Our customers are testing cold plates that cool a chip's hot spot with laser light.
We need the cooling film for these tests, supplied as a sample in a hand-held carrier, ready to go on a test chip.

1. Volume: 1,000 samples a year, from a pilot line.
2. The film must cool at room temperature when lit at 870 to 890 nm. The laser and chip are the customer's.
3. The chip's flat reflector is 25 × 15 mm. The film must fit on it and cover at least 14 × 10 mm in one unbroken piece.
4. The customer lifts the sample straight up with tweezers, with nothing to undo. The tweezers must stay 5 mm or more from the film.
5. The sample is then held on a flat 60 × 30 mm vacuum chuck and laid on the chip. Whatever isn't film must come away by hand, without heat, solvent or lamp.
6. The film's face must be open to inspection from above.
7. The same carrier must take a bare 100 mm wafer (100 ±0.5 mm, SEMI M1), touching only its edge.
8. The carrier must fit a 125 mm wide storage pocket. Ten loaded carriers must stack within 100 mm of height, with nothing touching the films.
9. Mass with the sample: 25 g at most.
10. The sample must stay put at a 10 degree tilt. If it does slide, the carrier must stop it.
11. An empty carrier on a bench must take a 100 N thumb push in its middle without lasting damage.
12. Use is in a clean room at 15 to 30 °C, with gloved hands. The carrier is washed in water before use.
13. No lid is ordered now, but one that goes on by hand may follow. Leave it a seat and a hold.
14. We will pay a premium price for the film; the rest should be cheap. We are a small plastics moulder with one bench assembler. Our moulds open in a straight line, without side slides, and we can't machine crystal.

**Design reasoning**

**A crystal too thin to pick up**

The laser fixes the film's material. Cooling by light needs a crystal that absorbs just under its band gap and gives the light back at a slightly higher energy. Gallium arsenide has its gap near 871 nm, so a pump of 870 to 890 nm suits it. Indium phosphide has its gap near 925 nm, so the same pump would leave surplus energy in it as heat. Silicon hardly emits at all. I choose GaAs between two GaInP barriers, which keep the excited carriers away from the surfaces, where they would make heat.

The gain is small. A photon at 880 nm carries 1.41 eV and takes away about 0.026 eV of heat, or 1.8%. One watt of cooling therefore needs some 55 W of absorbed light, even if every photon gets out again. At 870 nm the gain falls to 0.010 eV, or 0.7%. That load falls on the customer's laser, and the sample itself uses no power.

We can't make or cut this film, so it is bought from an epitaxy foundry, undercut and still lying flat on its growth wafer. It is 21 × 12 mm, with one end slanted by 4.5 mm. That leaves a full rectangle of 16.5 × 12 mm, which covers the 14 × 10 mm asked for and fits the 25 × 15 mm reflector. Its open face is ordered bare, with no lines or contact bar deposited on it. They would hinder the bond with the chip and, not being film, couldn't be taken off by hand. The foundry has no settled way to deposit them there either, since that face lies against the growth wafer until the tape lifts the film off. The crystal is about 1 µm thick; I draw it at 0.05 mm so that it can be seen.

Nobody can lift a 1 µm crystal with tweezers, so it needs a backing. A glass plate and wax would hold it flat, but wax needs heat or solvent to let go. A light-release tape needs a lamp. A low-tack tape peels off by hand, so I take that.

The backing should be soft. The film's own stress will arch it once it is free, to a least radius I estimate at 11 mm. The film's stretch stiffness is 85 GPa × 0.001 mm = 85 N per mm of width. Soft PVC, 0.1 mm thick at about 0.1 GPa, has 10. The neutral plane then lies 0.05 × 10/95 = 0.005 mm from the film, and the strain is 0.005/11, about 0.05%. Polyester of the same thickness, at 4 GPa, would put the neutral plane 0.041 mm away, and strain the film by nearly 0.4% if handling bent it to the same radius. So the tape is PVC.

It comes on a roll 24 mm wide and is cut to 46 mm with a knife. A laser would draw acid fumes from PVC. The margin is 6 mm along the film's sides and more than 11 mm at its ends, which is where the tweezers go. The piece fits the 60 × 30 mm chuck, which draws it flat again.

**One floor for a loose sample and a wafer**

The film alone would fit a small box. The wafer sets the carrier's size. Inside the rim the seat is 102 mm across, which leaves the largest wafer 1.5 mm of play.

A flat floor would touch the wafer's whole back, and a flat ledge would touch a band of it. I use a shallow dish: flat for 48 mm in the middle, then rising 2 mm to the seat, a slope of 4.2 degrees. A flat wafer can touch a dish only at its edge, even when it lies off centre, and its middle stays about 1.9 mm clear. The tape rests on the flat part, with its corners just on the rise.

Nothing clamps the sample, because a clip would have to be undone and could reach the film. Friction holds it: a 10 degree tilt needs a coefficient of tan 10° = 0.18, and I expect 0.3 or more. Beyond that the rim stops it, standing 3.5 mm above the floor's edge. The rim's foot has a radius of only 0.1 mm, so the tape meets a wall and not a ramp.

**Thumb, stack and weight**

Turned aluminium would be stiff, but the carrier's 22.6 cm³ would weigh 61 g. In polypropylene it is 22.6 × 0.905 = 20.5 g, or about 21 g with the sample. Polystyrene is clearer, but it cracks at the strain that the lid's bead needs in moulding.

The floor and skirt are 1.7 mm thick. The thin-plate formula, rough at such a deflection, gives a plain flat floor of that thickness, clamped at the seat, a sink of about 8 mm under 100 N. There is only 3.8 mm beneath it. So I add a ring rib under the edge of the flat and eight radial ribs from it to the skirt, all about 1 mm thick. They weigh about 1 g. My estimate is now 3 mm of sink in the middle and 1.5 mm at the ring, which is exactly the ring's clearance above the bench.

Ten plain carriers, each 11 mm high, would stack to 110 mm, so they nest. The skirt of each stands on a shoulder 8.5 mm up the one below, and ten take 9 × 8.5 + 11 = 87.5 mm. The radial ribs' free edges rise from 1.5 mm above the bench at the ring to 2.8 mm at the seat, which clears the rim below by 0.3 mm. The floor above clears a film in the middle by about 3.8 mm.

**A lid's hold without side slides**

Twist lugs would need slides in the mould, or holes through the shoulder beneath them. A bead needs neither: it stands 0.25 mm out from the 105 mm rim, and a lid can snap over it. It is still an undercut, and with steel on both sides the rim couldn't move to release it. So the dish gets a core of its own, which draws first while springs hold the cavity shut. The warm rim can then bend inward off the cavity. I estimate 3 to 5% strain, which polypropylene should take.

The rest is a single-cavity, two-plate injection mould, parted at the skirt's foot. It asks for even walls and 1 degree of draft, except on the rim's outside, at the bead and below it. Eight grip ribs stand 0.7 mm out from the skirt for gloved fingers, and one of them carries the gate. The marks in the floor are round-bottomed hollows, 0.2 mm deep at most, so they wipe clean.

**Assembly**

The base is washed, dried and stood on the bench. Apart from it, the flat tape is rolled on to the film while that still lies on its wafer, and lifts it off. Only then do the two curl. The sample is lowered into the base film upward and inspected under a lamp.

**Check against the brief**

1. Volume: one mould and a stock tape suit 1,000 a year. The foundry has yet to be asked whether it can supply as many films.
2. Cooling at 870 to 890 nm: not shown. With the pump at 880 nm, over 98.2% of the absorbed photons must leave as light, and at 870 nm over 99.3%. The film's yield on the reflector must be worked out with the foundry before release, and the cooling is to be tested on a chip.
3. Film size: met, 21 × 12 mm with 16.5 × 12 mm unbroken.
4. Lifting: met. Nothing is undone, and at either end the tweezers have over 6 mm of tape to grip while they stay 5 mm from the film. The 6 mm side margins are too narrow for that.
5. Chuck: met on size. The film's face is bare, so the tape is all that has to come away. Clean peeling is to be tested, and so is the bare film's bond.
6. Open face: met.
7. Wafer: met, at the edge only.
8. Pocket and stack: 111.4 mm over the grip ribs and 87.5 mm for ten, both met. The film is clear while the sample lies in the middle. If it has slid to the rim, the gap falls below 1 mm and the tape's raised edge may touch a rib. That case is to be tested; if the film is touched, the shoulder and rim must be raised, for which the stack's spare 12.5 mm allows about 1.2 mm a carrier.
9. Mass: met, about 21 g.
10. Tilt: to be tested, since it rests on friction. A carrier turned over drops its sample.
11. Thumb push: not shown, and to be tested. By my estimate the ring just reaches the bench, so there is nothing in hand. The strain in the floor and ribs must be worked out before the mould is cut.
12. Clean room and washing: polypropylene stands the water and the temperatures. The sharp corner at the rim's foot and the ribs underneath are harder to clean than the soft hollows, so cleanliness is to be tested.
13. Lid: seat and bead are there. The snap, and the bead's release from the mould, are to be tested.
14. Cost: not costed. The mould has no side slides, but the separate dish core makes it dearer than a plain two-plate tool. Whether the carrier is cheap enough stays open until mould and moulding are priced.

design.py (build123d, millimetres) builds the pieces and their assembly, and ends with product, the parts list, where each made piece names the folder of its shop programs. Its other words: bodies: what moves as one, the first standing still; joins: how the copies of a body hold; joints: a tree, each at 0 in the pose drawn; loose: taken away before the rest moves; flexible: thin and springy; order: each copy with the way it comes from, and how far; show: about six seconds of the product at work; yearly: how many are made in a year; spec: the ratings, loads, sizes and flows of such a product; tools: tool points with their payload.

FILE: design.py
"""Photonic cold plate sample: a GaAs cooling film on handling tape, in the open base of a wafer carrier."""
from math import atan2, degrees, radians, tan

from build123d import *


# Carrier base
BASE_D, BASE_H = 110, 11
WALL = 1.7  # floor and skirt, for a thumb's 100 N
RIM_T = 1.5
DRAFT = 1
SHOULDER_Z, SHOULDER_ROUND = 8.5, 1.2  # the shoulder takes a lid, or the skirt of the next base in a stack
SEAT_D, SEAT_Z = 102, 7.5  # the seat of a 100 mm wafer, SEMI M1 and M9
FLAT_D, FLAT_Z = 48, 5.5  # the flat middle of the dished floor
SEAT_ROUND = 0.1  # all but sharp, so that a sliding sample stops at the rim and doesn't ride up it
LIP_ROUND, EDGE_ROUND = 0.6, 0.5
# The carrier stands open. Its lid snaps over a bead round the lip, which strips from the mould once the dish's core is out
BEAD_OUT, BEAD_Z, BEAD_FLANK = 0.25, 9.8, 30
RIBS = 8
RIB_W, RIB_ROUND = 1, 0.4
RING_Z = 1.5  # the ribs' free edge at the ring: in a stack it clears the film below
RIB_END_Z = BASE_H - SHOULDER_Z + 0.3  # and at the seat, where it clears the rim below
GRIP_W, GRIP_OUT, GRIP_H = 3, 0.7, 8  # one at each rib
LINE_W, RING_W = 1, 1.3  # the floor dips over its ribs, in soft hollows that wipe clean
MARK_CIRCLE, DIMPLE_D, SPOT_D = 94, 3.5, 5  # inside a wafer's edge, a dimple between each two ribs
LINE_DEEP, MARK_DEEP = 0.15, 0.2

# Tape, a length off the roll. It is flat when the film goes on, and is never heated or formed
TAPE_L, TAPE_W, TAPE_SLANT = 46, 24, 1.5  # its left end is cut on a slant
TAPE_T = 0.1
TAPE_TURN, TAPE_OFF = -21, (-0.5, 2)  # how it lies in the carrier
# Left to itself, the film's own stress arches it and puckers the soft margins; a vacuum chuck draws both flat again.
# Heights of the underside as it lies, at even steps from left to right
FRONT = (0.2, 1.1, 0.8, 0.2, 0.0, 0.7, 1.2, 1.2, 0.5, 0.0, 0.2, 0.7, 0.1)
ARCH = (0.0, 0.7, 0.8, 0.7, 1.4, 2.4, 2.8, 2.8, 2.2, 0.9, 0.5, 0.8, 0.1)  # the same right across the film, which bends one way only
BACK = (-0.2, 0.6, 1.2, 1.7, 2.3, 3.0, 3.4, 3.6, 3.3, 2.5, 1.6, 1.2, 0.2)

# Cooling film, bought flat. It cools only once it is bonded to a chip and lit by the host's laser.
# Its layers (GaInP, GaAs, GaInP) are drawn as one solid
FILM_L, FILM_W, FILM_SLANT = 21, 12, 4.5  # its left end is slanted
FILM_X = 1  # its middle, along the tape
FILM_T = 0.05  # the crystal is under 0.001 thick, and is drawn thicker

LIFT = 30  # the sample lies loose, and is lifted straight out

LEAN = tan(radians(DRAFT))
RIM_R = SEAT_D / 2 + RIM_T


def floor(deep):
    """The dished floor's section, from the axis outward, so far under its face."""
    return [(0, FLAT_Z - deep), (FLAT_D / 2, FLAT_Z - deep), (SEAT_D / 2, SEAT_Z - deep)]


def dish():
    """The room above the floor and inside the rim."""
    with BuildPart() as room:
        with BuildSketch(Plane.XZ) as section:
            Polygon(*floor(0), (SEAT_D / 2 + LEAN * (BASE_H - SEAT_Z), BASE_H), (0, BASE_H), align=None)
            fillet(section.vertices().sort_by(Axis.X)[-2], SEAT_ROUND)
        revolve(axis=Axis.Z)
    return room.part


def hollow(width, deep):
    """The section of a soft hollow under y = 0: a flat arc, which runs on a little above."""
    with BuildSketch() as section:
        with Locations((0, -deep)):
            Circle(width ** 2 / (8 * deep) + deep / 2, align=(Align.CENTER, Align.MIN))
        Rectangle(2 * width, 3 * deep, mode=Mode.INTERSECT)
    return section.sketch


def dimple(across, deep):
    """A round hollow under z = 0."""
    with BuildPart() as cap:
        with BuildSketch(Plane.XZ):
            add(hollow(across, deep))
            split(bisect_by=Plane.YZ)
        revolve(axis=Axis.Z)
    return cap.part


def floor_marks():
    """The ring, the lines over the ribs, the dimples and the round spot in the floor's face."""
    slope = degrees(atan2(SEAT_Z - FLAT_Z, (SEAT_D - FLAT_D) / 2))
    face = Pos(FLAT_D / 2, 0, FLAT_Z) * Rot(0, -slope, 0)  # on the floor at the ring, with x up the slope
    reach = (MARK_CIRCLE - FLAT_D) / 2
    with BuildPart() as line:
        with BuildSketch(Plane.YZ):
            add(hollow(LINE_W, LINE_DEEP))
        extrude(amount=reach + DIMPLE_D / 2)
        add(Pos(reach + DIMPLE_D / 2, 0) * dimple(LINE_W, LINE_DEEP))
    with BuildPart() as marks:
        with BuildSketch(Plane.XZ):
            with Locations((FLAT_D / 2, FLAT_Z)):
                add(hollow(RING_W, MARK_DEEP))
        revolve(axis=Axis.Z)
        with PolarLocations(0, RIBS):
            add(face * line.part)
        with PolarLocations(0, RIBS, start_angle=180 / RIBS):
            add(face * Pos(reach, 0) * dimple(DIMPLE_D, MARK_DEEP))
        add(Rot(0, 0, 180) * face * Pos(reach, 0) * dimple(SPOT_D, MARK_DEEP))
    return marks.part


def rib():
    """A radial rib along +x, from the ring into the skirt; its free edge rises with the floor."""
    inner, outer = FLAT_D / 2, (BASE_D - WALL) / 2
    with BuildPart() as web:
        with BuildSketch(Plane.XY.offset(RING_Z)):
            with Locations((inner, 0)):
                Rectangle(outer - inner, RIB_W, align=(Align.MIN, Align.CENTER))
        extrude(amount=SHOULDER_Z - WALL / 2 - RING_Z, taper=-DRAFT)
        with BuildSketch(Plane.XZ):
            Polygon((inner + RIB_W, RING_Z), (outer + RIB_W, RING_Z), (outer + RIB_W, RIB_END_Z), (SEAT_D / 2 - RIB_W, RIB_END_Z), align=None)
        extrude(amount=RIB_W, both=True, mode=Mode.SUBTRACT)
    return web.part


def make_carrier_base():
    foot, under = BASE_D / 2, SHOULDER_Z - WALL
    shoulder, neck = (foot - LEAN * SHOULDER_Z, SHOULDER_Z), (RIM_R, SHOULDER_Z)
    relief = (foot - WALL - LEAN * under, under)  # keeps the wall even under the shoulder
    lip = RIM_R + BEAD_OUT
    bead = [(RIM_R, BEAD_Z), (lip, BEAD_Z + BEAD_OUT / tan(radians(BEAD_FLANK))), (lip, BASE_H)]
    ring_root = RIB_W + 2 * LEAN * (FLAT_Z - RING_Z)
    with BuildPart() as base:
        # Skirt, shoulder, beaded rim and the floor's underside
        with BuildSketch(Plane.XZ) as section:
            Polygon(*floor(WALL), relief, (foot - WALL, 0), (foot, 0), shoulder, neck, *bead, (0, BASE_H), align=None)
            for corner, radius in ((shoulder, SHOULDER_ROUND), (neck, EDGE_ROUND), (relief, EDGE_ROUND)):
                fillet(section.vertices().sort_by_distance(corner)[0], radius)
        revolve(axis=Axis.Z)
        # Ring rib and radial ribs under the floor
        with BuildSketch(Plane.XZ):
            with Locations((FLAT_D / 2, RING_Z)):
                Trapezoid(ring_root, FLAT_Z - RING_Z, 90 + DRAFT, align=(Align.CENTER, Align.MIN))
        revolve(axis=Axis.Z)
        fillet(base.edges(Select.NEW), RIB_ROUND)
        with PolarLocations(0, RIBS):
            add(rib())
        fillet(base.edges(Select.NEW).filter_by(lambda edge: edge.bounding_box().size.Z > RIB_ROUND / 4), RIB_ROUND)
        # Grip ribs on the skirt
        with BuildSketch():
            with PolarLocations(foot, RIBS):
                RectangleRounded(2 * GRIP_OUT, GRIP_W, EDGE_ROUND)
        extrude(amount=GRIP_H, taper=DRAFT)
        # The dish, its rounded lip and its marks
        add(dish(), mode=Mode.SUBTRACT)
        fillet(base.edges().group_by(Axis.Z)[-1], LIP_ROUND)
        add(floor_marks(), mode=Mode.SUBTRACT)
    return base.part


def wave(heights, y, lift, thick):
    """A thin section along the tape at y, through the heights, raised by lift."""
    step = TAPE_L / (len(heights) - 1)
    with BuildSketch(Plane.XZ.offset(-y)) as section:
        with BuildLine():
            under, top = (Spline([(i * step - TAPE_L / 2, z + up) for i, z in enumerate(heights)]) for up in (lift, lift + thick))
            Line(under @ 0, top @ 0)
            Line(under @ 1, top @ 1)
        make_face()
    return section.sketch


def outline(length, width, slant):
    """A rectangle from its front left corner, with the left end on a slant."""
    return [(0, 0), (length, 0), (length, width), (slant, width)]


def make_tape():
    margin = (TAPE_W - FILM_W) / 2
    with BuildPart() as tape:
        extrude(wave(ARCH, 0, 0, TAPE_T), amount=FILM_W / 2, both=True)
        # The margins ease from the arch into the front and back edges
        for side, edge in ((-1, FRONT), (1, BACK)):
            loft([wave([a + (e - a) * t * t * (3 - 2 * t) for a, e in zip(ARCH, edge)], side * (FILM_W / 2 + t * margin), 0, TAPE_T)
                  for t in (0, 1 / 3, 2 / 3, 1)])
        with BuildSketch():
            Polygon(*outline(TAPE_L, TAPE_W, TAPE_SLANT), align=(Align.CENTER, Align.CENTER))
        extrude(amount=BASE_H, both=True, mode=Mode.INTERSECT)
    return tape.part


def make_cooling_film():
    with BuildPart() as film:
        extrude(wave(ARCH, -FILM_W / 2, TAPE_T, FILM_T), amount=FILM_W, dir=(0, 1, 0))
        with BuildSketch():
            with Locations((FILM_X, 0)):
                Polygon(*outline(FILM_L, FILM_W, FILM_SLANT), align=(Align.CENTER, Align.CENTER))
        extrude(amount=BASE_H, mode=Mode.INTERSECT)
    return film.part


if __name__ == "__main__":
    sample = Rot(0, 0, TAPE_TURN) * Pos(*TAPE_OFF, FLAT_Z)
    assembly = Compound(children=[
        Location((0, 0, 0)) * make_carrier_base(),  # Carrier base-1
        sample * make_tape(),  # Tape-1
        sample * make_cooling_film(),  # Cooling film-1
    ])

product = {
    "name": "Photonic cold plate sample: GaAs cooling film on tape, in its carrier",
    "yearly": 1000,  # a pilot line's samples
    "pieces": {
        "Carrier base": {"folder": "carrier_base", "material": "PP", "finish": "clear"},
        "Tape": {"bought": "wafer handling tape 24 x 0.1, soft blue PVC with a low-tack acrylic coat, 46 off the roll",
                 "material": "PVC", "finish": "#0a96f5 plastic", "grams": 0.14, "flexible": True},
        # Its finish is the bare, mirror-black crystal, and its grams are those of its true thickness
        "Cooling film": {"bought": "GaAs/GaInP epitaxial lift-off film 21 x 12 x 0.001, bare, undercut on its growth wafer, for a pump of 870 to 890 nm",
                         "material": "gallium arsenide", "finish": "#08080c plastic", "grams": 0.001},
    },
    "bodies": {"carrier": ["Carrier base-1"], "sample": ["Tape-1", "Cooling film-1"]},
    "joins": [["Cooling film-1", "Tape-1", "glue"]],  # the tape's own low-tack coat, which peels off again
    "joints": [{"name": "lift", "type": "slide", "on": "carrier", "moves": "sample", "at": [0, 0, FLAT_Z],
                "axis": [0, 0, 1], "range": [0, LIFT], "loose": True}],
    "order": [
        {"put": ["Carrier base-1"]},
        # The tape is rolled on to the film while that still lies flat on its wafer, and lifts it off; only then do the two curl
        {"group": "sample", "steps": [{"put": ["Cooling film-1"]}, {"put": ["Tape-1"], "from": [0, 0, -1], "travel": 10}]},
        {"put": ["@sample"], "from": [0, 0, 1], "travel": LIFT},
    ],
    "show": [{"move": {"lift": LIFT}, "seconds": 3}, {"move": {"lift": 0}, "seconds": 3}],
    "spec": {"size": [BASE_D + 2 * GRIP_OUT, BASE_D + 2 * GRIP_OUT, BASE_H], "grams": 21, "watts": 0,
             "swap": {"pull": [0, 0, 1], "grip": "Tape-1", "tools": True}},  # lifted out with tweezers
}
